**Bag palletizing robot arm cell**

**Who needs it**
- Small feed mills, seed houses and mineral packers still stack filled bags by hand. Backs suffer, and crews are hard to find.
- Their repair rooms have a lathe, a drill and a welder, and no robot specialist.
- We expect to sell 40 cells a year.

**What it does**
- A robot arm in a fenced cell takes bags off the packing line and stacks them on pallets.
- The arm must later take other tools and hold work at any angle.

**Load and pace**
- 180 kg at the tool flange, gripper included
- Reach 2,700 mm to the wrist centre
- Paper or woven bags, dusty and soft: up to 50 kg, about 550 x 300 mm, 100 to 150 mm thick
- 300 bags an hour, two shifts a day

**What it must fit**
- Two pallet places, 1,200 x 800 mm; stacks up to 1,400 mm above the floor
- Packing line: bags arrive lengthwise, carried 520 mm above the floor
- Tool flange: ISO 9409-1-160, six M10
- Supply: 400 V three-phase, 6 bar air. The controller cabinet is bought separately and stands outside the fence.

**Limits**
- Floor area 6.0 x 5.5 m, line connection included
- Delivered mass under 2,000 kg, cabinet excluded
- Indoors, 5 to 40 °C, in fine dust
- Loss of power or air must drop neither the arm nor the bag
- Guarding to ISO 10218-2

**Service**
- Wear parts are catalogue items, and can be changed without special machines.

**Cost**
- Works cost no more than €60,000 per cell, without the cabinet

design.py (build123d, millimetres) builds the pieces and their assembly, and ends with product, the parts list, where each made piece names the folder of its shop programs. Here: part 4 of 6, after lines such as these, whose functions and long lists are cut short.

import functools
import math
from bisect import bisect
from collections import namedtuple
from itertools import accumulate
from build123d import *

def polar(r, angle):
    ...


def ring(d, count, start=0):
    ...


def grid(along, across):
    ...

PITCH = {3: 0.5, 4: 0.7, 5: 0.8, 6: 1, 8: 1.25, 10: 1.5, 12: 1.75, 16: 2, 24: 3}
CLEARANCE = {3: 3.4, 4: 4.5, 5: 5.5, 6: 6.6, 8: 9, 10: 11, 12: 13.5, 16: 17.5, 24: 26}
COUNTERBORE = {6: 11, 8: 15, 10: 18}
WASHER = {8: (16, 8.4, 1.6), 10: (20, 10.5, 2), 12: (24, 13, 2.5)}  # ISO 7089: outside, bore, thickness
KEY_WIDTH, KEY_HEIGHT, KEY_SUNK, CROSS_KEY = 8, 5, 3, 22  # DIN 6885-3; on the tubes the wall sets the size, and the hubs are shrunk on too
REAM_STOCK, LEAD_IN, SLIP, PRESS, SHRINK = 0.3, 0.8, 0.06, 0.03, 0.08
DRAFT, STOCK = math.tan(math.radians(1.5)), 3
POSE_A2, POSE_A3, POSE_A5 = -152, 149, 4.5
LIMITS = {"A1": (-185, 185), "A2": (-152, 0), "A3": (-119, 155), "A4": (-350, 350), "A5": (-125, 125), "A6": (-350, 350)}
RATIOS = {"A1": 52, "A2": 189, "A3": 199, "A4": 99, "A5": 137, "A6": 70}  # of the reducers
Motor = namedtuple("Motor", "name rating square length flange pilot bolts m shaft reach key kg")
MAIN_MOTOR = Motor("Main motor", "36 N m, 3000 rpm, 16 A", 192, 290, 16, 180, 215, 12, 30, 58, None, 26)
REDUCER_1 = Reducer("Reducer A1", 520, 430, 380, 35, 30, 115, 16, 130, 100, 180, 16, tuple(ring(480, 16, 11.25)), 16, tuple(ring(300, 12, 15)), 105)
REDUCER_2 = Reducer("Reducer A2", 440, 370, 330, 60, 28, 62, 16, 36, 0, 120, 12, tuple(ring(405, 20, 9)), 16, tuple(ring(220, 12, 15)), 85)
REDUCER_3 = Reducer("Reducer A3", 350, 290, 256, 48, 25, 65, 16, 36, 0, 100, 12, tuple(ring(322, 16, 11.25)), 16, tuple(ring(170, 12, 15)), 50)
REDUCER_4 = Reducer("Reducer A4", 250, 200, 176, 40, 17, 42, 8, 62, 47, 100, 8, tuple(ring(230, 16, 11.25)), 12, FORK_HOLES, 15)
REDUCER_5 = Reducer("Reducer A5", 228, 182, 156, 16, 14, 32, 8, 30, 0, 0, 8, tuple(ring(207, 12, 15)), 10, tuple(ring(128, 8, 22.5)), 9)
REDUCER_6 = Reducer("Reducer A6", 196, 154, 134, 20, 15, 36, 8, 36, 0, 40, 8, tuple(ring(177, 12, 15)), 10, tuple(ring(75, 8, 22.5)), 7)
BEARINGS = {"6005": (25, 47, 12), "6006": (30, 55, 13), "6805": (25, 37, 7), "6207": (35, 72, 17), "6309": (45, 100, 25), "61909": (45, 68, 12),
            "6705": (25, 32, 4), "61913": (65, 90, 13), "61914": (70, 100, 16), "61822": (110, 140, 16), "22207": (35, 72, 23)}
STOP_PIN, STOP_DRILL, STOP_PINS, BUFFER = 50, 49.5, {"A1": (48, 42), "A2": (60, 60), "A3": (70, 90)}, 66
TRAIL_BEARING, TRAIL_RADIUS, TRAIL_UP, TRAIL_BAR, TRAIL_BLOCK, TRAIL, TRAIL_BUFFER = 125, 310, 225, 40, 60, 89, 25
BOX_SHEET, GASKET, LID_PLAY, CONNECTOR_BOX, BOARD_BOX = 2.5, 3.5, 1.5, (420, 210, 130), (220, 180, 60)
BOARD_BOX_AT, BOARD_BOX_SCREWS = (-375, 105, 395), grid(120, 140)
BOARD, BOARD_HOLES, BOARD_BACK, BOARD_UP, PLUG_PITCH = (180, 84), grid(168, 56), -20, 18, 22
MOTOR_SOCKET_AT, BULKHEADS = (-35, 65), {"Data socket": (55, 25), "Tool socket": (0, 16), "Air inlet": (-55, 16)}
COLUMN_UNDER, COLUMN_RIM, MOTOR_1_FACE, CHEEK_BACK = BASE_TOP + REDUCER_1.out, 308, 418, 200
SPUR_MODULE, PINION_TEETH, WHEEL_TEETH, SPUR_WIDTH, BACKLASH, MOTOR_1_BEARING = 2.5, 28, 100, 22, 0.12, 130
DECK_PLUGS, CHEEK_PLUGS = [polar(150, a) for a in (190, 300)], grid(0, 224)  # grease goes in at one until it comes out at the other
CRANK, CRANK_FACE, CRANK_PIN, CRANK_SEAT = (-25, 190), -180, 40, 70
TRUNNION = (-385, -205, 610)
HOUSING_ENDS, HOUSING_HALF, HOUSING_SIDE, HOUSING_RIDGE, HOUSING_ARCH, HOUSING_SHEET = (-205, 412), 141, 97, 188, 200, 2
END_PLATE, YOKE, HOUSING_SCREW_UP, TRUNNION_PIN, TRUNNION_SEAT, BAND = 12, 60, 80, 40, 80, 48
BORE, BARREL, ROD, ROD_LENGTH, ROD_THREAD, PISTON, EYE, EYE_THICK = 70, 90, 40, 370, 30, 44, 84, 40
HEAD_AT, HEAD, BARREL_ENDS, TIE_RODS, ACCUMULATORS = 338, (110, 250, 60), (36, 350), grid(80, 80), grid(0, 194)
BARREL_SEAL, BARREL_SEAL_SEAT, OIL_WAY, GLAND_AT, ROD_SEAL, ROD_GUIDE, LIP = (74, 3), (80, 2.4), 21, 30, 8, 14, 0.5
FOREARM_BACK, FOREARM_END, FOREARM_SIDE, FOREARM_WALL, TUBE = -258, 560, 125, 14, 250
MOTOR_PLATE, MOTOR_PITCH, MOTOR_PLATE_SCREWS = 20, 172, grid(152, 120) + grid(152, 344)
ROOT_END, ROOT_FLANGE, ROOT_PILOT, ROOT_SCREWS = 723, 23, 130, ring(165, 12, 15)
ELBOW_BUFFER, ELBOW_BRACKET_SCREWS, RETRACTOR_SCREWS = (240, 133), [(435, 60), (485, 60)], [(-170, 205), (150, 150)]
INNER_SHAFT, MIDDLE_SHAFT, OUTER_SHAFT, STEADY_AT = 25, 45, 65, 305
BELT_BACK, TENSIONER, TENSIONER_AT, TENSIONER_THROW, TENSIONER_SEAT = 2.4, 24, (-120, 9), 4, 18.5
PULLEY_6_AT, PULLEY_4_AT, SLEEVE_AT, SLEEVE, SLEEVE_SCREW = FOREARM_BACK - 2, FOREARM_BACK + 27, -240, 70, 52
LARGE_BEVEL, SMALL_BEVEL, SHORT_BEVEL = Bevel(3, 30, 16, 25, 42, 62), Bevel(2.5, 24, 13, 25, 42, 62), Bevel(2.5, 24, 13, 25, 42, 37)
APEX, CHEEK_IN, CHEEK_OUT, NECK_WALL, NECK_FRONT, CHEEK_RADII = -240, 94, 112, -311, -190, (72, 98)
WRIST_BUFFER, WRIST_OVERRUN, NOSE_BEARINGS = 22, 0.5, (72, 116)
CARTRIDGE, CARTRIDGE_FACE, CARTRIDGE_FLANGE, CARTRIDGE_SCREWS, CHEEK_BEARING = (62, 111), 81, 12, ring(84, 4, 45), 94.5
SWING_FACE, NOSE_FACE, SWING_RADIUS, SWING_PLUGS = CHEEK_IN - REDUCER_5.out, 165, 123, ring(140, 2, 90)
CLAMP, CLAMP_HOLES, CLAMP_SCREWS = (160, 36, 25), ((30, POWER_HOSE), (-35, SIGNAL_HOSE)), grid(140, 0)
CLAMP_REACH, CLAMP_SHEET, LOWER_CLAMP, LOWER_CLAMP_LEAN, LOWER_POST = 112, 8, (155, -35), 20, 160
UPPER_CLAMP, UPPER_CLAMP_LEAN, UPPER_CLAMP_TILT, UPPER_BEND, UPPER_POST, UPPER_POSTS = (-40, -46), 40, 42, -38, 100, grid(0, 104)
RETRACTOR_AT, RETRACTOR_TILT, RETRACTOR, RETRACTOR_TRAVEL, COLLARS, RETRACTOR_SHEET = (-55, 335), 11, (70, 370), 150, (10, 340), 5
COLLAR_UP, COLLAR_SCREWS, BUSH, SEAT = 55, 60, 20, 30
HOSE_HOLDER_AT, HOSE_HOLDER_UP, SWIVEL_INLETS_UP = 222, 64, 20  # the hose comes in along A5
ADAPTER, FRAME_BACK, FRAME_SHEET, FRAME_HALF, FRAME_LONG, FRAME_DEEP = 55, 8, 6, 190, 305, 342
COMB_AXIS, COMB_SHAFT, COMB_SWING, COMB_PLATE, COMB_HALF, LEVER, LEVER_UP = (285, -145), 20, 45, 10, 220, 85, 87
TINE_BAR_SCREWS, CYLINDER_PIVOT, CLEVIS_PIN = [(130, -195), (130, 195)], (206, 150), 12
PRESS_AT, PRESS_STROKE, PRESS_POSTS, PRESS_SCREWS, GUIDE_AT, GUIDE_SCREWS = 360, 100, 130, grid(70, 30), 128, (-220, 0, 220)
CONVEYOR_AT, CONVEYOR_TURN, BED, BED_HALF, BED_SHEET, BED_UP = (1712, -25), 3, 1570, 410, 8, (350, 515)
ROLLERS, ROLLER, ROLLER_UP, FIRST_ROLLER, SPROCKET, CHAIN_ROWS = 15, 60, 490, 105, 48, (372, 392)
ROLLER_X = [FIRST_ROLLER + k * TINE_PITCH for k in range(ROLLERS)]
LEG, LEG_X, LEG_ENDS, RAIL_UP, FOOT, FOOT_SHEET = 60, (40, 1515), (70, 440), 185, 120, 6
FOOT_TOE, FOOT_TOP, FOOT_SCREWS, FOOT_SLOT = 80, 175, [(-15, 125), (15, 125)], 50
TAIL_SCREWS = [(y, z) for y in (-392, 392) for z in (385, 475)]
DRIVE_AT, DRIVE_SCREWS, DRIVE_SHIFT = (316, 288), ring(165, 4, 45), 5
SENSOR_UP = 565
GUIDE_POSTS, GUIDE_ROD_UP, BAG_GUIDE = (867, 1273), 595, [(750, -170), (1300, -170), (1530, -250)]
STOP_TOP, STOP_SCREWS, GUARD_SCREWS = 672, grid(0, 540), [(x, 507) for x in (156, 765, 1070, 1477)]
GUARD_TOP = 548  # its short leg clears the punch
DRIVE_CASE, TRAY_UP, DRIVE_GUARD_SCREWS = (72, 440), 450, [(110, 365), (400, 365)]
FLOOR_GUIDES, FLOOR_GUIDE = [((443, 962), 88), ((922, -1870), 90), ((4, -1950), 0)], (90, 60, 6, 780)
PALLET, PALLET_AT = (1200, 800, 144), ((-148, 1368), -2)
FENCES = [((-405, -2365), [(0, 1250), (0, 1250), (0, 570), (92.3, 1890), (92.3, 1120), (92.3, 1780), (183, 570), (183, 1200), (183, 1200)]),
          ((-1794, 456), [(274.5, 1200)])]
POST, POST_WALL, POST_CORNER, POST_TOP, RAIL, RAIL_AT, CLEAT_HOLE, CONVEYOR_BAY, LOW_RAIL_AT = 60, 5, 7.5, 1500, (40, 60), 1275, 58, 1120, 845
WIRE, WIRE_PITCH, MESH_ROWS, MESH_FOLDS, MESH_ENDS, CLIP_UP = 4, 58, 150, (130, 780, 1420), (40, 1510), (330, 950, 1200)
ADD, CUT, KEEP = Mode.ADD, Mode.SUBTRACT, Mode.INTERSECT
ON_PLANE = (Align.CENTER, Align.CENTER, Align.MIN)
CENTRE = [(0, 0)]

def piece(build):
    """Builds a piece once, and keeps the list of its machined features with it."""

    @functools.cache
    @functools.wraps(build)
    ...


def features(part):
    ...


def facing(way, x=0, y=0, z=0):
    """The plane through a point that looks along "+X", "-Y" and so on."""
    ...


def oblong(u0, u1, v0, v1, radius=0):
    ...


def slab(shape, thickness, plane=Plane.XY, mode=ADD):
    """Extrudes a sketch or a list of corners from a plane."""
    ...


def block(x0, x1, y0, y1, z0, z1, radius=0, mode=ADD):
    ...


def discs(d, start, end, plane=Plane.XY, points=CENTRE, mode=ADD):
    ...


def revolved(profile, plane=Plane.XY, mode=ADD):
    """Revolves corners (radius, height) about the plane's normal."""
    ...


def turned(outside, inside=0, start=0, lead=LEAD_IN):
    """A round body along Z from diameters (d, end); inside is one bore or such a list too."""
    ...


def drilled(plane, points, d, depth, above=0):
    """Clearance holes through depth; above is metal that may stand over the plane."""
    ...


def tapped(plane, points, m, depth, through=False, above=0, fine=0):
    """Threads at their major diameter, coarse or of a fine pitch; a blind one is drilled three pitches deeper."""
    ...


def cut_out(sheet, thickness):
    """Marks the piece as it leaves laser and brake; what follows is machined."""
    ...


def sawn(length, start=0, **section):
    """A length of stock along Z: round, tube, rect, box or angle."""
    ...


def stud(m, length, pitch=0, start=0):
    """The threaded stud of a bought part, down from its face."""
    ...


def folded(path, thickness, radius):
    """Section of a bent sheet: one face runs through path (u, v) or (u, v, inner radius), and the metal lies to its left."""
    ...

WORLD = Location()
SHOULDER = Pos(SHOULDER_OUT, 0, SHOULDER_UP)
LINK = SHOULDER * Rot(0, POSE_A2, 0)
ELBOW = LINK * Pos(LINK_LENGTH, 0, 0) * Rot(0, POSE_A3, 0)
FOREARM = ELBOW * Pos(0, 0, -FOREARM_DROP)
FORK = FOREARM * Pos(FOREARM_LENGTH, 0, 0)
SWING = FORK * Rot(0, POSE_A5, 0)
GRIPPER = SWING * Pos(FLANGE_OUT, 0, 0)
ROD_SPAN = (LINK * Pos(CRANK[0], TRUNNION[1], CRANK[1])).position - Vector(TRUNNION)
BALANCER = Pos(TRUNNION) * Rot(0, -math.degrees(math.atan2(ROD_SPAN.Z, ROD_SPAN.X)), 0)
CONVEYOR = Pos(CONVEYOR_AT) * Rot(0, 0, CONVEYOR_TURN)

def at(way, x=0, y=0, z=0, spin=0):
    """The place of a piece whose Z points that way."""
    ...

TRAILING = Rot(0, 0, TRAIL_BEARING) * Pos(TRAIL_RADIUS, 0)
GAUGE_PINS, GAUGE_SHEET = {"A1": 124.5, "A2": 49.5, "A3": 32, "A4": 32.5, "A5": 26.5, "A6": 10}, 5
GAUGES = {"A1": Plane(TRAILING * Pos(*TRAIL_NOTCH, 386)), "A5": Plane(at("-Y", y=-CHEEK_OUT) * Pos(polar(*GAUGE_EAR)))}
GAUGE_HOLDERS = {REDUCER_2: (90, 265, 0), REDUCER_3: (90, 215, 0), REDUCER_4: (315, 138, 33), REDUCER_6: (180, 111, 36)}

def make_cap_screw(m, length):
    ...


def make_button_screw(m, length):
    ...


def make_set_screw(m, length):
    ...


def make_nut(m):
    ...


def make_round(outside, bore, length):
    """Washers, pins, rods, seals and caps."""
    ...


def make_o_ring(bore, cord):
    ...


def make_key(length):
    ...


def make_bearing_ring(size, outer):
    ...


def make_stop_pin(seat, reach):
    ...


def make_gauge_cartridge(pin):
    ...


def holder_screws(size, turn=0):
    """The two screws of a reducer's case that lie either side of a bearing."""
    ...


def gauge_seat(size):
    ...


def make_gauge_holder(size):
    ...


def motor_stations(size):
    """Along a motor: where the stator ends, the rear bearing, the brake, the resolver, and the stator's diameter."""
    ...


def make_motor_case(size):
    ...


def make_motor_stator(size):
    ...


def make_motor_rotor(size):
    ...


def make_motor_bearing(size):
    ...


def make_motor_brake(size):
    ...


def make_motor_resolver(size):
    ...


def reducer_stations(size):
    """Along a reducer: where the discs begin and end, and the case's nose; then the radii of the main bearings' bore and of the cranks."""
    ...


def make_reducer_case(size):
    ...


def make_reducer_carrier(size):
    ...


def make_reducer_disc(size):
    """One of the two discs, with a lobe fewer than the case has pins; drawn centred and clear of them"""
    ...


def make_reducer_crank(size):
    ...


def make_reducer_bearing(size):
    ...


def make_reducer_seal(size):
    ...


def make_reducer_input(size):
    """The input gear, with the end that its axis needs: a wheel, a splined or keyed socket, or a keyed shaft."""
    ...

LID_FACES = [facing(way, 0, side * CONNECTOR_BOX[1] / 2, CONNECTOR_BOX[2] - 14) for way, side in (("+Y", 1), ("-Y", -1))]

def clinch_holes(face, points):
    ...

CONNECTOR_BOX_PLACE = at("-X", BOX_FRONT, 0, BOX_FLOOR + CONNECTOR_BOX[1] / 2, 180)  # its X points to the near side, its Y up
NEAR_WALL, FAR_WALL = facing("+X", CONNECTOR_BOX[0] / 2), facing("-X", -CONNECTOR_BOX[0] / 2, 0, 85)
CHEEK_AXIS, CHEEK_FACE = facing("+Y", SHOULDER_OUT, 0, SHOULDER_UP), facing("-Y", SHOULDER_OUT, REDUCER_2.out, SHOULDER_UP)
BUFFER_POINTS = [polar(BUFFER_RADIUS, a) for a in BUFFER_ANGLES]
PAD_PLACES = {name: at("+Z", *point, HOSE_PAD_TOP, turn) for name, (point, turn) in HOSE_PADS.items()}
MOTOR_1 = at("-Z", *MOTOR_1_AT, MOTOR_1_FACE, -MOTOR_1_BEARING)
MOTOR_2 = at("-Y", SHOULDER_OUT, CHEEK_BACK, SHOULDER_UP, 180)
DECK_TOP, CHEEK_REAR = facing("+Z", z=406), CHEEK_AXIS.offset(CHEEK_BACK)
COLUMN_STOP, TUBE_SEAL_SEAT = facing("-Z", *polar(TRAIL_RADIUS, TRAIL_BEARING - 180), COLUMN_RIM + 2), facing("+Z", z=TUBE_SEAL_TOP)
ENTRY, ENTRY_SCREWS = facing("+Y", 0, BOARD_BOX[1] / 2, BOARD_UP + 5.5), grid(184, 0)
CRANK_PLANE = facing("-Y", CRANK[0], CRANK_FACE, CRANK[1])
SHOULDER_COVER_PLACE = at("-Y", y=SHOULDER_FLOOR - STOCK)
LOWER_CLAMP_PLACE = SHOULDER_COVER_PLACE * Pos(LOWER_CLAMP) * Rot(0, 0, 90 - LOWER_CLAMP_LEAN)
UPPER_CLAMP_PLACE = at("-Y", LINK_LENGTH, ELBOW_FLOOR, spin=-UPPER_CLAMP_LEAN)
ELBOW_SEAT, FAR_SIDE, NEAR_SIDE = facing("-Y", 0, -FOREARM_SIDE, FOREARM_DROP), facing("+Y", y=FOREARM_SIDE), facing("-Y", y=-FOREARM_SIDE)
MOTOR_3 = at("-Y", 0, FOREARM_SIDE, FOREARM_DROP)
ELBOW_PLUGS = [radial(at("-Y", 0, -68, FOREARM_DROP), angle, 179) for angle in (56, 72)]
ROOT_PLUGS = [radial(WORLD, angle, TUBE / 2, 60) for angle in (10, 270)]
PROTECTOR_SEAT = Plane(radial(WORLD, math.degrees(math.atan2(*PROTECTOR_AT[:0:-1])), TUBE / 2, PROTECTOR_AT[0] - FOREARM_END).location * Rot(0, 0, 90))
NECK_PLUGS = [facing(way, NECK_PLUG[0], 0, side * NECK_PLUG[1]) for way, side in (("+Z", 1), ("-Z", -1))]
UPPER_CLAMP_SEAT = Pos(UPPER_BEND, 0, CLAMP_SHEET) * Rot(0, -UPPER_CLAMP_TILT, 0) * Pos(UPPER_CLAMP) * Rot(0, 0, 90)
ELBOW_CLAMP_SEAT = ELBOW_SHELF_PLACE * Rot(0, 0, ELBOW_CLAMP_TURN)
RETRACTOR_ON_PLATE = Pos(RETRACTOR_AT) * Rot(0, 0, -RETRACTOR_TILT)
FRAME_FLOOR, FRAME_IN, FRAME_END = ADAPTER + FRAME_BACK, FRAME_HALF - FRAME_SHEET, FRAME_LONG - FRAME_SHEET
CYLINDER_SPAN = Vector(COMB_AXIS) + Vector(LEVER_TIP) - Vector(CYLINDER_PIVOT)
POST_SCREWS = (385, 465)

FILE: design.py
@piece
def make_bed_head():
    with BuildPart() as plate:
        slab(folded([(BED_SHEET + 2, BED_UP[0] + 6), (BED_SHEET + 2, STOP_TOP), (-52, STOP_TOP)], BED_SHEET, 12), 2 * BED_HALF, facing("-Y", y=BED_HALF))
        discs(18.5, 0, BED_SHEET, facing("+X", 2, 0, SENSOR_UP), mode=CUT)
        cut_out(plate, BED_SHEET)
        tapped(facing("+Z", -24, 0, STOP_TOP), STOP_SCREWS, 8, BED_SHEET, through=True)
    return plate.part


@piece
def make_bag_stop():
    with BuildPart() as stop:
        slab(folded([(-40, 0), (130, 0), (130, -140)], 3, 3), 660, facing("-Y", y=330))
        for _, y in STOP_SCREWS:
            block(-29, 70, y - 4.5, y + 4.5, 0, 3, 4, CUT)
        discs(30, 0, 3, facing("+X", 130, 0, SENSOR_UP - STOP_TOP), mode=CUT)  # the sensor looks through it
        cut_out(stop, 3)
    return stop.part


@piece
def make_bag_sensor():
    with BuildPart() as sensor:
        stud(18, 50, 1)
        turned([(12, -50)], start=-60, lead=0)
    return sensor.part


@piece
def make_chain_guard():
    with BuildPart() as guard:
        slab(folded([(350, TRAY_UP + 2), (350, GUARD_TOP), (BED_HALF - 2, GUARD_TOP), (BED_HALF - 2, 499)], 2, 2), BED - 24, facing("+X", 14))
        for x in ROLLER_X:
            slab(oblong(x - ROLLER / 2 - 3, x + ROLLER / 2 + 3, 400, ROLLER_UP + ROLLER / 2 + 3, 32), 10, facing("-Y", y=355), CUT)
        clinch_holes(facing("-Y", y=BED_HALF - 2), GUARD_SCREWS)
        cut_out(guard, 2)
    return guard.part


@piece
def make_chain_tray():
    """Closes the roller chains from below, and the end of the drive's casing."""
    with BuildPart() as tray:
        slab(folded([(BED - BED_SHEET - 2, TRAY_UP), (DRIVE_CASE[1], TRAY_UP), (DRIVE_CASE[1], RAIL_UP + RAIL[1] / 2)], 3, 3), LEG, facing("-Y", y=BED_HALF))
        cut_out(tray, 3)
    return tray.part


@piece
def make_drive_guard():
    """Closes the window between bed and stretcher over the drive's sprocket."""
    with BuildPart() as guard:
        face, (start, end) = BED_HALF + BED_SHEET, DRIVE_CASE
        slab(folded([(face, BED_UP[0] + 30), (face, RAIL_UP + 15), (BED_HALF - 9, RAIL_UP + 15)], 2, 2), end - start + 3, facing("+X", start))
        discs(CLEARANCE[6], -5, 5, facing("-Y", y=face), DRIVE_GUARD_SCREWS, CUT)
        cut_out(guard, 2)
    return guard.part


@piece
def make_roller():
    """Tube, bearings and a double 08B sprocket of 14 teeth, which is drawn at its root circle"""
    first, second = CHAIN_ROWS
    with BuildPart() as roller:
        turned([(ROLLER, first - 14), (36, first - 4), (SPROCKET, first + 4), (36, second - 4), (SPROCKET, second + 4), (36, BED_HALF - 6)],
               [(15 + SLIP, 26 - BED_HALF), (ROLLER - 4, first - 34), (15 + SLIP, BED_HALF - 6)], 6 - BED_HALF, 0)
    return roller.part


@piece
def make_roller_axle():
    with BuildPart() as axle:
        turned([(17, 5.8 - BED_HALF), (15, BED_HALF - 5.8), (17, BED_HALF)], start=-BED_HALF, lead=0)
        for way, side in (("+Z", 1), ("-Z", -1)):
            tapped(facing(way, z=side * BED_HALF), CENTRE, 10, 16)
    return axle.part


@piece
def make_drive_plate():
    with BuildPart() as plate:
        block(DRIVE_CASE[0] - DRIVE_AT[0], DRIVE_CASE[1] - DRIVE_AT[0], RAIL_UP - 20 - DRIVE_AT[1], TRAY_UP - DRIVE_AT[1], 0, 10, 3)
        discs(70, 0, 10, mode=CUT)
        with BuildSketch():
            with Locations(*DRIVE_SCREWS):
                SlotCenterToCenter(2 * DRIVE_SHIFT, CLEARANCE[10])  # to tension the chain
        extrude(amount=10, mode=CUT)
        cut_out(plate, 10)
    return plate.part


@piece
def make_gearmotor():
    with BuildPart() as motor:
        revolved([(0, 0), (100, 0), (100, -10), (62, -10), (68, -150, 10), (70, -170), (70, -400), (82, -400), (82, -500, 25), (0, -500)])
        with Locations(Pos(0, 0, -290)):
            with PolarLocations(74, 20):
                Box(16, 4, 200)  # cooling fins
        block(60, 125, -45, 45, -330, -240, 8)
        revolved([(0, -80), (20, -80), (20, -59.9), (12.5 + SLIP / 2, -59.9), (12.5 + SLIP / 2, 0), (0, 0)], mode=CUT)
        discs(CLEARANCE[10], 0, -10, points=DRIVE_SCREWS, mode=CUT)
    return motor.part


DRIVE_FACE = BED_HALF - LEG / 2 - RAIL[0] / 2 - 10


@piece
def make_gearmotor_shaft():
    row = CHAIN_ROWS[0] - DRIVE_FACE
    with BuildPart() as shaft:
        turned([(38, -60), (25, row - 4), (SPROCKET, row + 4)], start=-79.9, lead=0)
    return shaft.part


@piece
def make_guide_post():
    with BuildPart() as post:
        sawn(GUIDE_ROD_UP + 35 - BED_UP[0], BED_UP[0], type="rect", w=60, h=25)
        drilled(facing("-Y", y=-12.5), [(0, z) for z in POST_SCREWS], CLEARANCE[8], 25)
        drilled(facing("-Y", y=-12.5), [(0, GUIDE_ROD_UP)], 16.2, 25)
        tapped(Plane.XY.offset(GUIDE_ROD_UP + 35), CENTRE, 8, 29, through=True)
    return post.part


@piece
def make_guide_rod():
    with BuildPart() as rod:
        sawn(290, type="round", d=16)
    return rod.part


@piece
def make_bag_guide():
    with BuildPart() as guide:
        slab(folded(BAG_GUIDE[::-1], 3, 3), 100, Plane.XY.offset(-50))
        cut_out(guide, 3)
    return guide.part


@piece
def make_bag_guide_lip():
    with BuildPart() as lip:
        slab(folded(BAG_GUIDE[::-1], 28, 3), 3, Plane.XY.offset(-1.5))
        cut_out(lip, 3)
    return lip.part


@piece
def make_floor_guide():
    high, wide, wall, length = FLOOR_GUIDE
    with BuildPart() as guide:
        sawn(length, type="angle", w=high, h=wide, wall=wall)
        drilled(facing("+X", wall), [(35, z) for z in (40, length / 2, length - 40)], CLEARANCE[12], wall)
    return guide.part


@piece
def make_pallet():
    length, width, height = PALLET
    with BuildPart() as pallet:
        for z, size, counts in ((0, (length, 100, 22), (1, 3)), (22, (145, 100, 78), (3, 3)), (100, (145, width, 22), (3, 1)), (height - 22, (length, 100, 22), (1, 6))):
            with Locations(Pos(0, 0, z)):
                with GridLocations((length - size[0]) / 2, (width - size[1]) / max(counts[1] - 1, 1), *counts):
                    Box(*size, align=ON_PLANE)
    return pallet.part


# ---------------------------------------------------------------- fence; a bay runs along +X, with its mesh on the -Y side


@piece
def make_fence_post():
    with BuildPart() as post:
        sawn(POST_TOP - FOOT_SHEET, FOOT_SHEET, type="box", w=POST, h=POST, wall=POST_WALL, r=POST_CORNER)
        for face in (facing("-Y", y=-POST / 2), facing("+X", POST / 2)):
            tapped(face, [(0, z) for z in CLIP_UP], 5, POST_WALL, through=True)
    return post.part


@piece
def make_post_cap():
    half, plug = POST / 2, POST / 2 - POST_WALL
    with BuildPart() as cap:
        block(-plug, plug, -plug, plug, -15, 0, POST_CORNER - POST_WALL)
        block(-half, half, -half, half, 0, 6, POST_CORNER)
        revolved([(0, 6), (26, 6), (11, 16), (17, 28, 8), (0, 52)])
    return cap.part


@piece
def make_mesh_clip():
    with BuildPart() as clip:
        block(-22, 22, -10, 10, 0.5 - WIRE, 5, 3)
        for side in (-1, 1):
            block(side * 11, side * 18, -10, 10, -WIRE, 0, mode=CUT)
        discs(CLEARANCE[5], -WIRE, 5, mode=CUT)
    return clip.part


@piece
def make_rail_cleat():
    with BuildPart() as cleat:
        sawn(36, -18, type="angle", w=50, h=50, wall=8)
        tapped(facing("-Y"), [(CLEAT_HOLE - POST / 2, 0)], 8, 8, through=True)
    return cleat.part


@piece
def make_fence_rail(bay):
    """The screws go in through its upper wall, and clamp the lower one."""
    with BuildPart() as rail:
        sawn(bay - POST - 6, POST / 2 + 3, type="box", w=RAIL[0], h=RAIL[1], wall=2, r=4)
        for d, depth in ((COUNTERBORE[8], 2), (CLEARANCE[8], RAIL[1])):
            drilled(facing("+Y", y=RAIL[1] / 2), [(0, -CLEAT_HOLE), (0, CLEAT_HOLE - bay)], d, depth)
    return rail.part


@piece
def make_mesh_panel(bay):
    """Welded wire with stiffening folds; the wire is drawn square"""
    low, high = (LOW_RAIL_AT, MESH_ENDS[1]) if bay == CONVEYOR_BAY else MESH_ENDS
    folds = [z for z in MESH_FOLDS if z > low]
    line = [(0, low), *(p for z in folds for p in ((0, z - 50), (-24, z - 4), (-24, z + 4), (0, z + 50))), (0, high)]
    rows = [(0, z) for z in range(low + 10, high, MESH_ROWS) if all(abs(z - f) > 110 for f in folds) and all(abs(z - c) > 20 for c in CLIP_UP)]
    rows += [p for z in folds for p in ((0, z - 56), (-24, z), (0, z + 56))]
    count = round((bay - 28) / WIRE_PITCH)
    with BuildPart() as panel:
        upright = slab(line + [(y - WIRE, z) for y, z in line[::-1]], WIRE, facing("+X", -WIRE / 2), Mode.PRIVATE)
        level = block(10, bay - 10, 1 - 2 * WIRE, 1 - WIRE, -WIRE / 2, WIRE / 2, mode=Mode.PRIVATE)
        add([Pos(14 + (bay - 28) * k / count, 0, 0) * upright for k in range(count + 1)] + [Pos(0, y, z) * level for y, z in rows])
    return panel.part


# ---------------------------------------------------------------- bill of materials

# Forearm, wrist fork and swing housing leave the foundry solution treated and aged to T6, and are machined after that.
IRON, CAST_ALLOY, STEEL, SHEET, SHAFTING, ALLOY = "ductile iron", "aluminium A356", "mild steel S235", "steel DC01", "steel C45", "aluminium 6061-T6"
STRONG_STEEL, HARD_ALLOY, RUBBER = "structural steel S355", "aluminium 7075-T6", "rubber NBR"
BLUE, WHITE, YELLOW, BLACK, GREEN, GREY = "#0a9be0 paint", "#f2f1ec paint", "#f2c811 paint", "#1c1c1e paint", "#24402c paint", "#85878a paint"
FRAMES = {"floor": WORLD, "column": WORLD, "link arm": LINK, "forearm": FOREARM, "fork": FORK, "swing": SWING, "gripper": GRIPPER,
          "rotor 1": WORLD, "centre wheel": WORLD, "rotor 2": WORLD, "rotor 3": FOREARM, "rotor 4": FOREARM, "rotor 5": FOREARM, "rotor 6": FOREARM,
          "outer shaft": FOREARM, "middle shaft": FOREARM, "far cross shaft": FORK, "near cross shaft": FORK, "input 5": SWING, "centre shaft": SWING, "input 6": SWING,
          "balancer": BALANCER, "balancer rod": BALANCER, "spring seat": FOREARM, "near tensioner": FORK, "far tensioner": FORK, "press": GRIPPER, "drive shaft": CONVEYOR, "trailing stop": WORLD,
          **{f"{side} {what}": GRIPPER * Rot(turn, 0, 0) for side, turn in (("near", 0), ("far", 180)) for what in ("comb", "cylinder", "piston")},
          **{f"roller {k + 1}": CONVEYOR for k in range(ROLLERS)}}
Copy = namedtuple("Copy", "name part body place")
PIECES, COPIES = {}, {}
FLIP = Rot(180, 0, 0)


def on(body, *places):
    """Seats of copies on a body, in its frame."""
    return [(body, p.location if isinstance(p, Plane) else p) for p in places or [WORLD]]


def spots(seats, points=CENTRE, z=0, turn=WORLD):
    """Seats at points of other seats."""
    return [(body, place * Pos(u, v, z) * turn) for body, place in seats for u, v in points]


def moved(seats, *bodies):
    """The same seats, on other bodies."""
    return [(body, FRAMES[body].inverse() * FRAMES[old] * place) for body, (old, place) in zip(bodies, seats)]


def fit(name, spec, part, seats):
    PIECES[name] = spec
    COPIES[name] = [Copy(f"{name}-{k + 1}", part, body, FRAMES[body] * place) for k, (body, place) in enumerate(seats)]
    return [copy.place * part for copy in COPIES[name]]


def threads(part, kinds):
    found = []
    for f in (f for f in features(part) if f.kind in kinds):
        start, depth = (f.more["end"], math.copysign(f.depth, f.more["end"])) if f.kind == "threaded" else (0, f.depth)
        for u, v in f.points:
            ends = [xyz(f.plane.from_local_coords((u, v, z))) for z in (start, start - depth)]
            found.append({"male": f.kind != "tapped", "d": f.d, "pitch": f.more.get("pitch") or PITCH[f.d], "from": ends[0], "to": ends[1]})
    return {"threads": found} if found else {}


def made(name, part, material, finish, seats, folder=None, screwed=False):
    spec = {"folder": folder or name.lower().replace(" ", "_"), "material": material, "finish": finish}
    return fit(name, {**spec, **threads(part, ("tapped", "threaded") * screwed)}, part, seats)


def bought(name, what, part, finish, seats, **more):
    return fit(name, {"bought": what, "finish": finish, "material": "steel", **more, **threads(part, ("tapped", "stud"))}, part, seats)


def standard(name, what, part, seats, **more):
    return fit(name, {"bought": what, **more}, part, seats)


def screws(name, m, length, seats, **more):
    """Grade 12.9, set with thread-locking compound."""
    return standard(name, f"ISO4762 M{m}x{length}", make_cap_screw(m, length), seats, **more)


def buttons(name, m, length, seats, **more):
    return standard(name, f"ISO7380 M{m}x{length}", make_button_screw(m, length), seats, **more)


def nuts(name, m, seats):
    return standard(name, f"ISO10511 M{m}", make_nut(m), seats)


def washers(name, m, seats):
    return standard(name, f"ISO7089 M{m}", make_round(*WASHER[m]), seats)


def set_screws(name, m, length, seats, tip, along, way="+X"):
    """Set screws across the Z axis of seats, with their tips at that radius."""
    return standard(name, f"ISO4026 M{m}x{length}", make_set_screw(m, length), spots(seats, z=along, turn=at(way) * Pos(0, 0, tip + length)))


def o_rings(name, bore, cord, seats):
    return standard(name, f"ORING {bore}x{cord}", make_o_ring(bore, cord), seats)


def keys(name, d, seats, places):
    length = places[0][1]
    return bought(name, f"key DIN 6885-3 A {KEY_WIDTH}x{KEY_HEIGHT}x{length}", make_key(length), "steel",
                  [seat for middle, _ in places for seat in spots(seats, turn=at("+X", d / 2 - KEY_SUNK, 0, middle))])


def stop_pins(name, axis):
    return made(name, make_stop_pin(*STOP_PINS[axis]), "alloy steel 42CrMo4", "steel", STOP_SEATS[axis])


def buffers(name, bore, length, seats):
    return bought(name, f"rubber buffer sleeve {BUFFER}x{bore - 1.5:g}x{length}, 90 Shore A", make_round(BUFFER, bore - 1.5, length), "black rubber", seats, material="rubber NBR")


def shaft_seals(name, size, seats):
    bore, outside, width = size
    return bought(name, f"shaft seal {bore}x{outside}x{width} NBR", make_round(outside + 0.3, bore, width), "black rubber", seats, material="rubber NBR")


def gauge(axis):
    return bought(f"Gauge {axis}", f"mastering gauge cartridge M10 with cap, sprung pin {GAUGE_PINS[axis]} long", make_gauge_cartridge(GAUGE_PINS[axis]), "zinc steel", GAUGE_SEATS[axis])


def gauge_holder(size):
    return made(f"Holder {size.name[-2:]}", make_gauge_holder(size), STEEL, BLUE, HOLDER_SEATS[size])


def bearing(name, size, seats):
    kind = "sealed spherical roller bearing" if size == "22207" else "sealed ball bearing"
    return bought(name, "{} {} {}x{}x{}".format(kind, size, *BEARINGS[size]), make_bearing_ring(size, "outer" in name), "steel", seats)


def motor(size, what):
    """One part of the three motors of a size."""
    seats = MOTORS[:3] if size is MAIN_MOTOR else MOTORS[3:]
    _, bearing_end, brake_end, resolver_end, _ = motor_stations(size)
    rotors = [f"rotor {MOTORS.index(seat) + 1}" for seat in seats]
    build, share, finish, seats = {"case": (make_motor_case, 0.24, BLACK, seats), "stator": (make_motor_stator, 0.42, "copper", seats),
                                   "rotor": (make_motor_rotor, 0.21, "steel", moved(seats, *rotors)),
                                   "bearing": (make_motor_bearing, 0.01, "steel", spots(seats, z=-18) + spots(seats, z=bearing_end)),
                                   "brake": (make_motor_brake, 0.1, "blackened steel", spots(seats, z=brake_end)),
                                   "resolver": (make_motor_resolver, 0.01, "copper", spots(seats, z=resolver_end))}[what]
    return bought(f"{size.name} {what}", f"AC servomotor {size.rating}, 600 V bus, with 24 V brake, resolver and {'keyed' if size.key else 'splined'} shaft", build(size), finish, seats, grams=round(1000 * size.kg * share))


def reducer(size, what):
    """One part of a reducer."""
    seat, carried = REDUCERS[size][0], CARRIERS[size]
    first, last, nose, _, cranks = reducer_stations(size)
    parts = {"case": (make_reducer_case, seat), "carrier": (make_reducer_carrier, carried),
             "disc": (make_reducer_disc, spots(carried, z=first) + spots(carried, z=(first + last + 1) / 2)),
             "crank": (make_reducer_crank, spots(carried, ring(2 * cranks, 3))),
             "bearing": (make_reducer_bearing, spots(seat, z=2 - size.back) + spots(seat, z=last)), "seal": (make_reducer_seal, spots(seat, z=nose - 4)),
             "input": (make_reducer_input, INPUTS[size])}
    build, seats = parts[what]
    share = build(size).volume / sum(other(size).volume * len(copies) for other, copies in parts.values())
    return bought(f"{size.name} {what}", f"cycloidal reducer {size.flange} mm, {RATIOS[size.name[-2:]]}:1, with main bearings and O-rings", build(size),
                  BLUE if what in ("case", "carrier") else "steel", seats, grams=round(1000 * size.kg * share))


def xyz(point, frame=WORLD):
    return [round(v, 3) + 0.0 for v in (frame * Pos(point)).position]


def heading(way, frame=WORLD):
    return [round(v, 6) + 0.0 for v in (frame * Pos(facing(way).z_dir if isinstance(way, str) else way)).position - frame.position]


# ---------------------------------------------------------------- seats

BOX = on("floor", CONNECTOR_BOX_PLACE)
BOX_SIDES = [seat for face in LID_FACES for seat in spots(BOX, turn=face.location)]
BOARD_CASE = on("column", Pos(BOARD_BOX_AT))
BOARD_SEAT = spots(BOARD_CASE, [(0, BOARD_BACK)], BOARD_UP)
CABLE_ENTRY = spots(BOARD_CASE, turn=ENTRY.location)
MOTOR_SOCKET = spots(BOX, turn=NEAR_WALL.location * Pos(MOTOR_SOCKET_AT))
STRAIN_PLATE = on("floor", at("-Y", y=-CONNECTOR_BOX[0] / 2))
BULKHEAD_SEATS = {name: spots(BOX, turn=FAR_WALL.location * Pos(up, 0)) for name, (up, _) in BULKHEADS.items()}
REAR_PLATE, ROOT = on("forearm", at("+X", FOREARM_BACK - MOTOR_PLATE)), on("forearm", at("+X", FOREARM_END))
MOTORS = on("column", MOTOR_1, MOTOR_2) + on("forearm", MOTOR_3) + spots(REAR_PLATE, [(0, MOTOR_PITCH), (0, 0), (0, -MOTOR_PITCH)])
# Of each reducer: the seat of its case, and the body and turn of its carrier and of its input
REDUCERS = {REDUCER_1: (on("column", at("-Z", z=COLUMN_UNDER)), ("floor", 0), ("centre wheel", 180 / WHEEL_TEETH - MOTOR_1_BEARING)),
            REDUCER_2: (on("column", CHEEK_FACE), ("link arm", -POSE_A2), ("rotor 2", 180)),
            REDUCER_3: (on("forearm", ELBOW_SEAT), ("link arm", POSE_A3), ("rotor 3", 0)),
            REDUCER_4: (on("forearm", at("+X", ROOT_END)), ("fork", 0), ("outer shaft", 0)),
            REDUCER_5: (on("swing", at("+Y", y=SWING_FACE)), ("fork", -POSE_A5), ("input 5", 0)),
            REDUCER_6: (on("swing", at("+X", NOSE_FACE)), ("gripper", 0), ("input 6", 0))}
CARRIERS, INPUTS = ({size: spots(moved(row[0], row[k][0]), turn=Rot(0, 0, row[k][1])) for size, row in REDUCERS.items()} for k in (1, 2))
ALONG = at("+X")
NECK_CARTRIDGES, SWING_CARTRIDGE = on("fork", at("-Y", APEX), at("+Y", APEX)), on("swing", at("-Y"))
CARTRIDGES = NECK_CARTRIDGES + SWING_CARTRIDGE
CROSS_SHAFTS = [(body, place * Rot(0, 0, 180 / size.teeth)) for (body, place), size in
                zip(moved(CARTRIDGES, "near cross shaft", "far cross shaft", "centre shaft"), (LARGE_BEVEL, SMALL_BEVEL, SMALL_BEVEL))]
NOSE_SEATS = [at("+X", x) for x in NOSE_BEARINGS]
CARTRIDGE_ENDS = (CARTRIDGE[0], CARTRIDGE[1] - BEARINGS["6005"][2])
WRIST_COVERS = on("fork", at("-Y", y=-CHEEK_OUT), at("+Y", y=CHEEK_OUT))
TENSIONERS, KEY_TOP = spots(WRIST_COVERS, [TENSIONER_AT]), INNER_SHAFT / 2 + KEY_HEIGHT - KEY_SUNK
SMALL_PULLEYS = (on("rotor 4", at("+X", PULLEY_4_AT, 0, MOTOR_PITCH)) + on("rotor 6", at("+X", PULLEY_6_AT, 0, -MOTOR_PITCH))
                 + spots(CROSS_SHAFTS + on("input 5", at("+Y")), z=CARTRIDGE[1]))
HEAD_END, HEAD_FRONT = Pos(HEAD_AT + OIL_WAY, 0, HEAD[1] / 2), on("balancer", at("+X", HEAD_AT + HEAD[2]))
PLUGS = (on("balancer", HEAD_END) + spots(SWING_CARTRIDGE, SWING_PLUGS, CARTRIDGE_FACE + STOCK) + on("fork", *NECK_PLUGS) + on("forearm", *ELBOW_PLUGS)
         + [seat for port in ROOT_PLUGS for seat in spots(ROOT, turn=port.location)] + spots(on("column", DECK_TOP), DECK_PLUGS) + spots(on("column", CHEEK_REAR), CHEEK_PLUGS))
HOLDER_SEATS = {size: spots(REDUCERS[size][0], z=size.thick, turn=Rot(0, 0, turn)) for size, (turn, *_) in GAUGE_HOLDERS.items()}
GAUGE_SEATS = {"A1": on("column", GAUGES["A1"]), "A5": on("fork", GAUGES["A5"]),
               **{size.name[-2:]: spots(seats, turn=gauge_seat(size).location) for size, seats in HOLDER_SEATS.items()}}
STOP_SEATS = {"A1": on("column", COLUMN_STOP), "A2": spots(on("column", CHEEK_FACE), BUFFER_POINTS), "A3": spots(on("forearm", NEAR_SIDE), [ELBOW_BUFFER])}
TRAIL_AXIS = TRAILING * at("-Y", z=TRAIL_UP)
STEADIES = [at("+X", STEADY_AT + k * BEARINGS["6705"][2]) for k in range(2)]
CRANK_SEAT_PLACE, CRANK_BEARING = on("link arm", CRANK_PLANE), CRANK_FACE - TRUNNION[1] - BEARINGS["22207"][2] / 2
SHOULDER_SEAT, CUP_BRACKET = on("link arm", SHOULDER_COVER_PLACE), on("link arm", UPPER_CLAMP_PLACE * Pos(0, 0, UPPER_POST))
TRUNNIONS = on("balancer", at("-Y", y=-HOUSING_HALF), at("+Y", y=HOUSING_HALF))
ROD_AT = ROD_SPAN.length - EYE - ROD_LENGTH
HOUSING_SIDES = spots(TRUNNIONS, grid(0, 2 * HOUSING_SCREW_UP), HOUSING_SHEET)
CLAMP_SEATS = (spots(on("column", PAD_PLACES["side"], PAD_PLACES["front"]), [(CLAMP_REACH, 0)], CLAMP_SHEET)
               + spots(on("link arm", LOWER_CLAMP_PLACE), z=LOWER_POST) + spots(CUP_BRACKET, turn=UPPER_CLAMP_SEAT) + on("forearm", ELBOW_CLAMP_SEAT))
PROTECTOR_RING = spots(ROOT, turn=PROTECTOR_SEAT.location)
RETRACTOR_PLATE = on("forearm", at("-Y", y=FOREARM_SIDE + RETRACTOR_SHEET))
RETRACTOR_AXIS = spots(RETRACTOR_PLATE, turn=RETRACTOR_ON_PLATE * Pos(0, 0, -COLLAR_UP) * Rot(0, 90, 0))
SWIVEL_BRACKET = spots(REDUCERS[REDUCER_6][0], z=REDUCER_6.thick)
HOSE_HOLDER = spots(SWIVEL_BRACKET, [(HOSE_HOLDER_AT, 0)], FRAME_SHEET)
COLLAR_SEATS = [seat for u in COLLARS for seat in spots(RETRACTOR_AXIS, z=u)]
SPRING_SEATS = [seat for turn in (0, 180) for seat in spots(moved(RETRACTOR_AXIS, "spring seat"), z=BUSH + 10, turn=Rot(0, 0, turn))]


def both(what, *places):
    """Seats on the near and the far comb, cylinder or piston, or on both sides of the gripper's frame."""
    return on(what, *places, *[FLIP * p for p in places]) if what == "gripper" else on(f"near {what}", *places) + on(f"far {what}", *places)


COMBS, FRAME_PLATE = both("comb", Pos(COMB_AXIS)), on("gripper", at("+X", FRAME_FLOOR))
PRESS_SEAT = spots(FRAME_PLATE, z=PRESS_POSTS)
SHAFT_ENDS = [Pos(COMB_AXIS) * turn * Pos(0, 0, FRAME_LONG) for turn in (WORLD, FLIP)]
CYLINDER = Plane((*CYLINDER_PIVOT, LEVER_UP), x_dir=Vector(0, 0, 1).cross(CYLINDER_SPAN), z_dir=CYLINDER_SPAN).location
CLEVIS_PINS = both("cylinder", CYLINDER * at("+Y", y=-14)) + both("piston", CYLINDER * at("+Y", 0, -14, CYLINDER_SPAN.length))


def bed(*places):
    return on("floor", *[CONVEYOR * p for p in places or [WORLD]])


LEG_POINTS = [(x, side * (BED_HALF - LEG / 2)) for x in LEG_X for side in (-1, 1)]
CONVEYOR_FEET = bed(*[Pos(x, side * BED_HALF) * Rot(0, 0, 90 - 90 * side) for x in LEG_X for side in (-1, 1)])
FOOT_BOLTS, TAIL_BOLTS = [seat for x, z in FOOT_SCREWS for seat in spots(CONVEYOR_FEET, turn=at("+Y", x, BED_SHEET, z))], spots(bed(at("+X", BED)), TAIL_SCREWS)
ROLLER_SEATS, DRIVE = bed(*[at("+Y", x, 0, ROLLER_UP) for x in ROLLER_X]), bed(at("+Y", DRIVE_AT[0], DRIVE_FACE, DRIVE_AT[1]))
DRIVE_SPAN = Vector(FIRST_ROLLER, ROLLER_UP) - Vector(DRIVE_AT)
GUIDE_POST_SEATS = bed(*[Pos(x, 0) * Rot(0, 0, turn) * Pos(0, -BED_HALF - BED_SHEET - 12.5) for turn in (0, 180) for x in GUIDE_POSTS])
GUIDE_POST_SCREWS, SENSOR = spots(spots(GUIDE_POST_SEATS, turn=at("-Y")), [(0, z) for z in POST_SCREWS], 12.5), bed(at("+X", 2, 0, SENSOR_UP))
BAG_STOP_SCREWS = spots(bed(Pos(-24, 0, STOP_TOP)), STOP_SCREWS, 3)
BAG_GUIDES = bed(Pos(0, 0, GUIDE_ROD_UP), Pos(0, 0, GUIDE_ROD_UP) * FLIP)

def fence_plan():
    """Posts, bays by length, cleats, and the faces that take clips with the panel's distance from them;
    at a corner that is out of square the rail turns on its cleat's screw."""
    posts, bays, cleats, clips = [], {}, [], []
    for start, run in FENCES:
        course, post = run[0][0], Pos(start) * Rot(0, 0, run[0][0])
        posts.append(post)
        clips.append((post, 0))
        for way, length in run:
            corner = 90 * round((way - course) / 90)
            face, misfit = post * Rot(0, 0, corner), way - course - corner
            bay = face * Pos(CLEAT_HOLE, 0) * Rot(0, 0, misfit) * Pos(-CLEAT_HOLE, 0)
            course, post = way, bay * Pos(length, 0)
            posts.append(post)
            bays.setdefault(length, []).append(bay)
            cleats += [end * Pos(POST / 2, 0, z - RAIL[1] / 2) for z in rail_heights(length) for end in (face, post * Rot(0, 0, 180))]
            clips += [(face, polar(CLEAT_HOLE - 12, misfit)[1])] * bool(corner) + [(post, 0)]
    return on("floor", *posts), {length: on("floor", *places) for length, places in bays.items()}, on("floor", *cleats), clips


def rail_heights(bay):
    return (LOW_RAIL_AT, RAIL_AT) if bay == CONVEYOR_BAY else (RAIL_AT,)


POSTS, BAYS, CLEATS, CLIP_FACES = fence_plan()
CLIPS = on("floor", *[face * at("-Y", 0, -POST / 2 - WIRE - gap, z) for z in CLIP_UP for face, gap in CLIP_FACES])


def rails(bay):
    return made(f"Rail {bay} long", make_fence_rail(bay), STEEL, YELLOW, [seat for z in rail_heights(bay) for seat in spots(BAYS[bay], z=z, turn=ALONG)])


def panels(bay):
    return bought(f"Panel {bay} wide", f"welded mesh panel {bay} mm, 4 mm wire, green", make_mesh_panel(bay), GREEN, spots(BAYS[bay], [(0, -POST / 2)]))


def halves(seats):
    return [seat for turn in (-90, 90) for seat in spots(seats, z=CLAMP[1], turn=Rot(turn, 0, 0))]


def lid_seat(box, size):
    return spots(box, z=size[2] + 2 * BOX_SHEET, turn=Rot(0, 180, 0))


def clinch_seats(*walls):
    """Nuts inside a box, from (seats on its outside, points)."""
    return [seat for seats, points in walls for seat in spots(seats, points, -BOX_SHEET, FLIP)]


def case_screws(size, length, taken=(), **more):
    taken = [*taken, *(holder_screws(size, GAUGE_HOLDERS[size][0]) if size in GAUGE_HOLDERS else ())]
    return screws(f"{size.name} case screw", size.case_m, length, [spots(REDUCERS[size][0], [(u, v)], size.thick, Rot(0, 0, math.degrees(math.atan2(v, u))))[0] for u, v in size.case_holes if (u, v) not in taken], **more)


def gauge_screws(size, length):
    return screws(f"Holder {size.name[-2:]} screw", size.case_m, length, spots(HOLDER_SEATS[size], holder_screws(size), GAUGE_SHEET))


def output_screws(size, wall, length):
    return screws(f"{size.name} output screw", size.out_m, length, spots(CARRIERS[size], size.out_holes, size.out + wall), finish=BLUE)


# ---------------------------------------------------------------- joins, joints and order

MOTOR_PARTS = ("case", "stator", "rotor", "bearing", "brake", "resolver")
REDUCER_PARTS = ("case", "carrier", "disc", "crank", "bearing", "seal", "input")
JOINS = {
    "weld": [*[(part, "Connector box") for part in ("Cable duct", "Power wall", "Signal wall")], ("Board box end", "Board box"),
             *[(part, "Drive side") for part in ("Conveyor leg", "Bed head", "Bed tail", "Chain tray")],
             ("Frame back", "Frame side"), ("Frame back", "Frame end"), ("Frame side", "Frame end"), ("Cylinder lug", "Frame side"),
             ("Guide bar", "Frame end"), ("Comb arm", "Comb hub"), ("Comb lever", "Comb hub"), ("Comb carrier", "Comb arm"), ("Tine", "Tine bar"),
             ("Long stretcher", "Conveyor leg"), ("Cross stretcher", "Conveyor leg"), ("Bed side", "Conveyor leg"),
             ("Bed head", "Bed side"), ("Bed tail", "Bed side"), ("Drive plate", "Long stretcher"), ("Guide rod", "Bag guide"), ("Bag guide lip", "Bag guide"),
             ("Fence post", "Fence foot"), ("Rail cleat", "Fence post")],
    "glue": [("Cable tube", "Base"), ("Connector gasket", "Connector lid"), ("Board gasket", "Board lid"), ("Wrist buffer", "Neck cover")],
    "clamp": [("Mesh clip", f"Panel {bay} wide") for bay in BAYS],
    "press": [("Centre bearing outer ring", "Column"), ("Centre bearing inner ring", "Reducer A1 input"), ("Motor pinion", "Main motor rotor"),
              ("Crank pin", "Link arm"), ("Eye bearing outer ring", "Rod eye"), ("Eye bearing inner ring", "Crank pin"), ("Trunnion pin", "Balancer yoke"),
              ("Trunnion bearing inner ring", "Trunnion pin"), ("Trunnion bearing outer ring", "Column"), ("Trunnion cap", "Column"),
              ("Tube grommet", "Cable tube"), ("Duct grommet", "Cable duct"), ("Connector box nut", "Connector box"), ("Power wall nut", "Power wall"),
              ("Earth stud", "Connector box"), ("Board box nut", "Board box"), ("Chain guard nut", "Chain guard"),
              ("Board standoff", "Board box"), ("Rod guide", "Cylinder head"), ("Rod seal", "Cylinder head"), ("Rod boot", "Balancer end"), ("Input seal", "Forearm"),
              ("Plate bearing outer ring", "Motor plate"), ("Plate bearing inner ring", "Middle shaft"), ("Pulley bearing outer ring", "Outer pulley"),
              ("Pulley bearing inner ring", "Middle shaft"), ("Root bearing outer ring", "Wrist root"), ("Root bearing inner ring", "Outer shaft"),
              ("Neck bearing outer ring", "Wrist fork"), ("Neck bearing inner ring", "Middle shaft"), ("Shaft bearing outer ring", "Middle shaft"),
              ("Shaft bearing inner ring", "Inner shaft"), ("Cross bearing outer ring", "Bearing cartridge"), ("Cross bearing inner ring", "Cross shaft"),
              ("Cheek bearing outer ring", "Wrist fork"), ("Cheek bearing inner ring", "Bearing cartridge"), ("Nose bearing outer ring", "Swing housing"),
              ("Nose bearing inner ring", "Reducer A6 input"), ("Input bearing outer ring", "Reducer A5 carrier"), ("Input bearing inner ring", "Reducer A5 input"),
              ("Outer pulley", "Outer shaft"), ("Middle pulley", "Middle shaft"),
              *[("Small pulley", shaft) for shaft in ("Wrist motor rotor", "Cross shaft", "Reducer A5 input")], ("Post cap", "Fence post"),
              ("Column stop pin", "Column"), ("Shoulder stop pin", "Column"), ("Elbow stop pin", "Forearm"), ("Shoulder buffer", "Shoulder stop pin"),
              ("Elbow buffer", "Elbow stop pin"), ("Base buffer", "Stop bar"), ("Tube seal", "Column"), ("Root seal", "Wrist root"), ("Middle seal", "Reducer A4 input"),
              ("Cross seal", "Bearing cartridge"), ("Ring seal", "Centring ring"), ("Centring ring", "Wrist fork"), ("Cheek dowel", "Wrist fork"), ("Window cap", "Forearm"),
              ("Steady bearing inner ring", "Inner shaft"), ("Steady bearing outer ring", "Steady ring"), ("Steady ring", "Middle shaft"),
              ("Hollow bevel", "Middle shaft"), ("Short bevel", "Inner shaft"),
              # A transition fit: the swivel shuts the dowel in
              ("Flange dowel", "Tool flange")]}


@functools.cache
def corners(part):
    box = part.bounding_box(optimal=False)
    return [(x, y, z) for x in (box.min.X, box.max.X) for y in (box.min.Y, box.max.Y) for z in (box.min.Z, box.max.Z)]


def reaches(a, b):
    """Whether the box round one copy comes up to that round another."""
    frame = b.place.inverse() * a.place
    return all(min(p) < max(q) + 1 and min(q) < max(p) + 1 for p, q in zip(zip(*[xyz(c, frame) for c in corners(a.part)]), zip(*corners(b.part))))


def joins():
    return [[a.name, b.name, how] for how, pairs in JOINS.items() for one, other in pairs for a in COPIES[one] for b in COPIES[other]
            if a.body == b.body and reaches(a, b) and reaches(b, a)]


def joint(name, parent, child, frame, way, span=None, kind="hinge", **more):
    return {"name": name, "type": kind, "on": parent, "moves": child, "at": xyz((0, 0, 0), frame), "axis": heading(way, frame), **({"range": span} if span else {}), **more}


def axis(name, parent, child, frame, way, posed=0):
    return joint(name, parent, child, frame, way, [limit - posed for limit in LIMITS[name]])


def spindle(body, parent, name, k=0):
    """The hinge of a body that turns all round the Z axis of one of its copies."""
    return joint(body, parent, body, COPIES[name][k].place, "+Z")


def joints():
    """Buffers stand just past the ends of A1, A2, A3 and A5; from 170 degrees on, the pin of A1 pushes the trailing stop before it."""
    found = [axis("A1", "floor", "column", Pos(0, 0, COLUMN_UNDER), "+Z"), axis("A2", "column", "link arm", SHOULDER, "+Y", POSE_A2),
             axis("A3", "link arm", "forearm", ELBOW, "+Y", POSE_A3), axis("A4", "forearm", "fork", FOREARM * Pos(ROOT_END, 0), "+X"),
             axis("A5", "fork", "swing", FORK, "+Y", POSE_A5), axis("A6", "swing", "gripper", GRIPPER, "+X"),
             spindle("centre wheel", "column", "Reducer A1 input"), spindle("rotor 1", "column", "Main motor rotor"), spindle("rotor 2", "column", "Main motor rotor", 1),
             spindle("rotor 3", "forearm", "Main motor rotor", 2), spindle("outer shaft", "forearm", "Outer shaft"), spindle("rotor 4", "forearm", "Wrist motor rotor"),
             spindle("input 5", "swing", "Reducer A5 input"), spindle("far cross shaft", "fork", "Cross shaft", 1), spindle("rotor 5", "fork", "Wrist motor rotor", 1),
             spindle("input 6", "swing", "Reducer A6 input"), spindle("centre shaft", "swing", "Cross shaft", 2), spindle("near cross shaft", "fork", "Cross shaft"),
             spindle("middle shaft", "fork", "Middle shaft"), spindle("rotor 6", "forearm", "Wrist motor rotor", 2),
             joint("balancer", "column", "balancer", BALANCER, "+Y"), joint("balancer rod", "balancer", "balancer rod", BALANCER * Pos(HEAD_AT, 0), "+X", [-125, 133], "slide"),
             joint("retractor", "forearm", "spring seat", COPIES["Spring seat"][0].place, "+Z", [0, RETRACTOR_TRAVEL], "slide", holds_by="load"),
             joint("trailing stop", "floor", "trailing stop", TRAIL_AXIS, "+Z", [-TRAIL, TRAIL], "slide"),
             joint("press", "gripper", "press", GRIPPER * Pos(PRESS_AT, 0), "+X", [0, PRESS_STROKE], "slide"), spindle("drive shaft", "floor", "Gearmotor shaft")]
    for k, side in enumerate(("near", "far")):
        frame = FRAMES[f"{side} comb"]
        found += [spindle(f"{side} tensioner", "fork", "Tensioner roller", k), joint(f"{side} comb", "gripper", f"{side} comb", frame * Pos(COMB_AXIS), "-Z", [0, COMB_SWING]), joint(f"{side} cylinder", "gripper", f"{side} cylinder", frame * CYLINDER, "+Y"),
                  joint(f"{side} piston", f"{side} cylinder", f"{side} piston", frame * CYLINDER, "-Z", [0, 66], "slide")]
    return found + [spindle(f"roller {k + 1}", "floor", "Roller", k) for k in range(ROLLERS)]


def loops():
    pins = [("balancer rod", "link arm", BALANCER * Pos(ROD_SPAN.length, 0))]
    pins += [(f"{side} piston", f"{side} comb", FRAMES[f"{side} comb"] * CYLINDER * Pos(0, 0, CYLINDER_SPAN.length)) for side in ("near", "far")]
    return [{"between": [a, b], "at": xyz((0, 0, 0), frame), "axis": heading("+Y", frame)} for a, b, frame in pins]


def couples():

    def geared(follows, drive, ratio, *between, **more):
        return {"follows": follows, "drive": drive, "ratio": ratio, "between": between, **more}

    def belted(follows, drive, belt, *between):
        return {"follows": follows, "drive": drive, "between": between, "belt": belt}

    found = [geared(INPUTS[size][0][0], size.name[-2:], sign * RATIOS[size.name[-2:]], f"{size.name} input-1", f"{size.name} carrier-1", unit=True)
             for size, sign in zip(REDUCERS, (-1, 1, -1, 1, -1, 1))]
    return found + [
        geared("rotor 1", "centre wheel", -WHEEL_TEETH / PINION_TEETH, "Motor pinion-1", "Reducer A1 input-1"),
        belted("rotor 4", "outer shaft", "Motor belt-1", "Small pulley-1", "Outer pulley-1"),
        belted("far cross shaft", "input 5", "Wrist belt-2", "Small pulley-4", "Small pulley-6"), geared("rotor 5", "far cross shaft", 1, "Short bevel-1", "Small bevel-1"),
        geared("centre shaft", "input 6", -1, "Small bevel-2", "Small bevel-3"), belted("near cross shaft", "centre shaft", "Wrist belt-1", "Small pulley-3", "Small pulley-5"),
        geared("middle shaft", "near cross shaft", 1, "Hollow bevel-1", "Large bevel-1"), belted("rotor 6", "middle shaft", "Motor belt-2", "Small pulley-2", "Middle pulley-1"),
        belted("roller 1", "drive shaft", "Drive chain-1", "Roller-1", "Gearmotor shaft-1"),
        *[belted(f"roller {k + 1}", f"roller {k}", f"Roller chain-{k}", f"Roller-{k + 1}", f"Roller-{k}") for k in range(1, ROLLERS)]]


def drives():
    """Rated torque: the motor's, times the ratio, at 85 % efficiency; the peak is what the reducer bears.
    The motor of A6 turns with A4 as well as with A5"""
    servos = [("A1", 5600, 9800, 95, None), ("A2", 5700, 14000, 95, None), ("A3", 6000, 9800, 90, None),
              ("A4", 1390, 2600, 130, None), ("A5", 1390, 2600, 130, "A4"), ("A6", 980, 1600, 185, "A5")]
    found = [{"joint": name, "by": [f"{'Main' if k < 3 else 'Wrist'} motor {what}-{k % 3 + 1}" for what in ("stator", "rotor")], "rated": rated, "peak": peak,
              "speed": speed, "brake": True, **({"with": coupled} if coupled else {})} for k, (name, rated, peak, speed, coupled) in enumerate(servos)]
    found += [{"joint": f"{side} comb", "by": [f"Comb cylinder-{k}", f"Comb cylinder rod-{k}"], "rated": 77, "peak": 92, "speed": 150} for k, side in ((1, "near"), (2, "far"))]
    return found + [{"joint": "press", "by": ["Press cylinder-1", "Press yoke-1"], "rated": 630, "peak": 750, "speed": 400},
                    {"joint": "drive shaft", "by": ["Gearmotor-1", "Gearmotor shaft-1"], "rated": 35, "peak": 70, "speed": 840}]


def put(names, way="+Z", travel=0, only=None, path=None, singly=False, **more):
    """Steps that put the copies of a piece, or of a unit's pieces; way and path hold in the frame of the first piece."""
    names = [names] if isinstance(names, str) else names
    leads, steps = COPIES[names[0]], {}
    for k, lead in ((k, lead) for k, lead in enumerate(leads) if only is None or k + 1 in only):
        along = [c["XYZ".index(way[1])] for c in corners(lead.part)]
        move = {"path": [heading(Vector(leg), lead.place) for leg in path]} if path else {"from": heading(way, lead.place), "travel": travel or round(max(along) - min(along)) + 5}
        steps.setdefault(k if singly else str(move), {"put": [], **(more or move)})["put"] += [copy.name for name in names for copy in COPIES[name][k::len(leads)]]
    return list(steps.values())


def each(*names):
    return [step for name in names for step in put(name)]


def rings(name, way="+Z", travel=0, only=None):
    return put([f"{name} outer ring", f"{name} inner ring"], way, travel, only)


def unit(size, way, travel, only=None, parts=None):
    return put([f"{size.name} {what}" for what in parts or (MOTOR_PARTS if isinstance(size, Motor) else REDUCER_PARTS)], way, travel, only)


def group(name, steps, frame, way, travel):
    """A group that is built aside and then put."""
    return [{"group": name, "steps": [{"put": steps[0]["put"]}, *steps[1:]]}, {"put": [f"@{name}"], "from": heading(way, frame), "travel": travel}]


def turret_order():
    base = [*put("Base"), *put("Trailing stop", "+Y"), *put("Base buffer", "+X"), *each("Stop bar", "Stop bar screw"), *put("Skirt", "-Z"), *put("Skirt screw")]
    return [*put("Column"), *put("Column stop pin"), *rings("Centre bearing", "-Z", 110), *unit(REDUCER_1, "+Z", 110), *put("Reducer A1 case screw"), *group("base", base, WORLD, "-Z", 140),
            *put("Reducer A1 output screw", travel=220), *put("Cable tube"), *put("Tube seal", travel=40), *put("Tube grommet")]


def balancer_order():
    rod = [*put("Piston rod"), *put("Spigot seal", in_place="opened"), *put("Piston", "-Z"), *put("Piston seal", in_place="opened")]
    return [*put("Cylinder head"), *put("Rod guide", "-Z", 60), *put("Rod seal", "-Z", 60), *put("Barrel seal", "-Z", 20), *put("Taper plug", only=[1]), *each("Burst plug", "Accumulator"),
            *group("rod", rod, BALANCER, "-X", 290), *put("Cylinder barrel", "-Z"), *put("Cylinder foot", "-Z"), *put("Tie rod", "-Z"), *put("Balancer yoke", "-Z"),
            *put("Tie rod nut"), *put("Balancer shell", travel=200), *put("Balancer end", "-Z", only=[1]), *put("Balancer end", travel=230, only=[2]),
            *each("Shell screw", "Balancer band", "Band screw", "Oil coupling", "Pressure gauge"), *put("Rod boot", travel=230)]


def cartridge_order(k, frame, way):
    ends = (k, k + 3)
    steps = [*put("Bearing cartridge", only=[k]), *put("Cross seal", "-Z", 30, [k]), *rings("Cross bearing", "-Z", only=ends[:1]), *put("Cross shaft", only=[k]), *rings("Cross bearing", travel=45, only=ends[1:]),
             *put("Cross shaft key", only=ends), *put("Small bevel", "-Z", only=[k - 1]), *put("Bevel set screw", only=[k] * (k > 1))]
    return [*group(f"cartridge {k}", steps, frame, way, 100), *put("Cartridge screw", travel=60, only=range(4 * k - 3, 4 * k + 1))]


def wrist_order():
    inner = [*put("Inner shaft"), *put("Sleeve key"), *put("Coupling sleeve", "-Z"), *put("Sleeve set screw"), *rings("Steady bearing", travel=540, only=[1]),
             *rings("Steady bearing", travel=540, only=[2]), *put("Steady ring", travel=540), *rings("Shaft bearing", travel=30), *put("Inner shaft key"), *put("Short bevel", "-Z")]
    shafts = [*put("Middle shaft"), *rings("Neck bearing", travel=60), *put("Middle shaft key", only=[2]), *put("Hollow bevel", "-Z"), *group("inner shaft", inner, FOREARM, "+X", 1090)]
    nose_shaft = [*put("Reducer A6 input"), *rings("Nose bearing", "-Z", 120, [2]), *put("Inner spacer", "-Z", 100), *put("Outer spacer", "-Z", 100),
                  *rings("Nose bearing", "-Z", 80, [1]), *put("Small bevel", "-Z", only=[3]), *put("Bevel set screw", only=[4])]
    nose = [*unit(REDUCER_6, "+Z", 0, parts=REDUCER_PARTS[:-1]), *group("nose shaft", nose_shaft, SWING, "-X", 60)]
    swing = [*put("Swing housing"), *group("nose", nose, SWING, "+X", 160), *unit(REDUCER_5, "+Z", 40, parts=REDUCER_PARTS[:-1]), *each("Reducer A5 case screw", "Reducer A6 case screw"),
             *put("Swivel bracket", travel=35), *put("Holder A6", "+X"), *each("Swivel bracket screw", "Holder A6 screw"),
             *group("tool flange", each("Tool flange", "Flange dowel"), SWING, "+X", 60), *put("Reducer A6 output screw"), *put("Taper plug", only=(2, 3)), *put("Gauge A6")]
    return [*put("Wrist fork"), *cartridge_order(1, FORK, "-Y"), *put("Large bevel", path=[(0, 0, -40), (*polar(400, -180 / LARGE_BEVEL.teeth), 0)]),
            *put("Bevel set screw", travel=340, only=[1]), *cartridge_order(2, FORK, "+Y"),
            *group("wrist shafts", shafts, FORK, "-X", 90), *unit(REDUCER_4, "-Z", 1060), *put("Middle seal", "-Z", 950), *put("Fork washer", travel=420),
            *put("Reducer A4 output screw", travel=460), *group("neck cover", each("Neck cover", "Wrist buffer"), FORK, "+Z", 200),
            *put("Neck cover screw", travel=310), *group("swing", swing, FORK, "+X", 240), *put("Reducer A5 input"), *rings("Input bearing", travel=70),
            *put("Centring ring", travel=50), *put("Ring seal", travel=40), *put("Cheek dowel"), *put("Reducer A5 output screw", travel=50),
            *cartridge_order(3, FORK, "-Y"), *rings("Cheek bearing", travel=50), *put("Gauge A5"), *put("Taper plug", only=(4, 5)),
            *put("Small pulley", only=(3, 4, 5, 6)), *put("Pulley set screw", travel=25, only=(3, 4, 5, 6)),
            *put("Wrist belt"), *put(["Tensioner hub", "Tensioner roller"], path=[(0, -8, 0), (0, 0, 30)]), *each("Tensioner screw", "Wrist cover"), *put("Wrist cover screw", travel=50)]
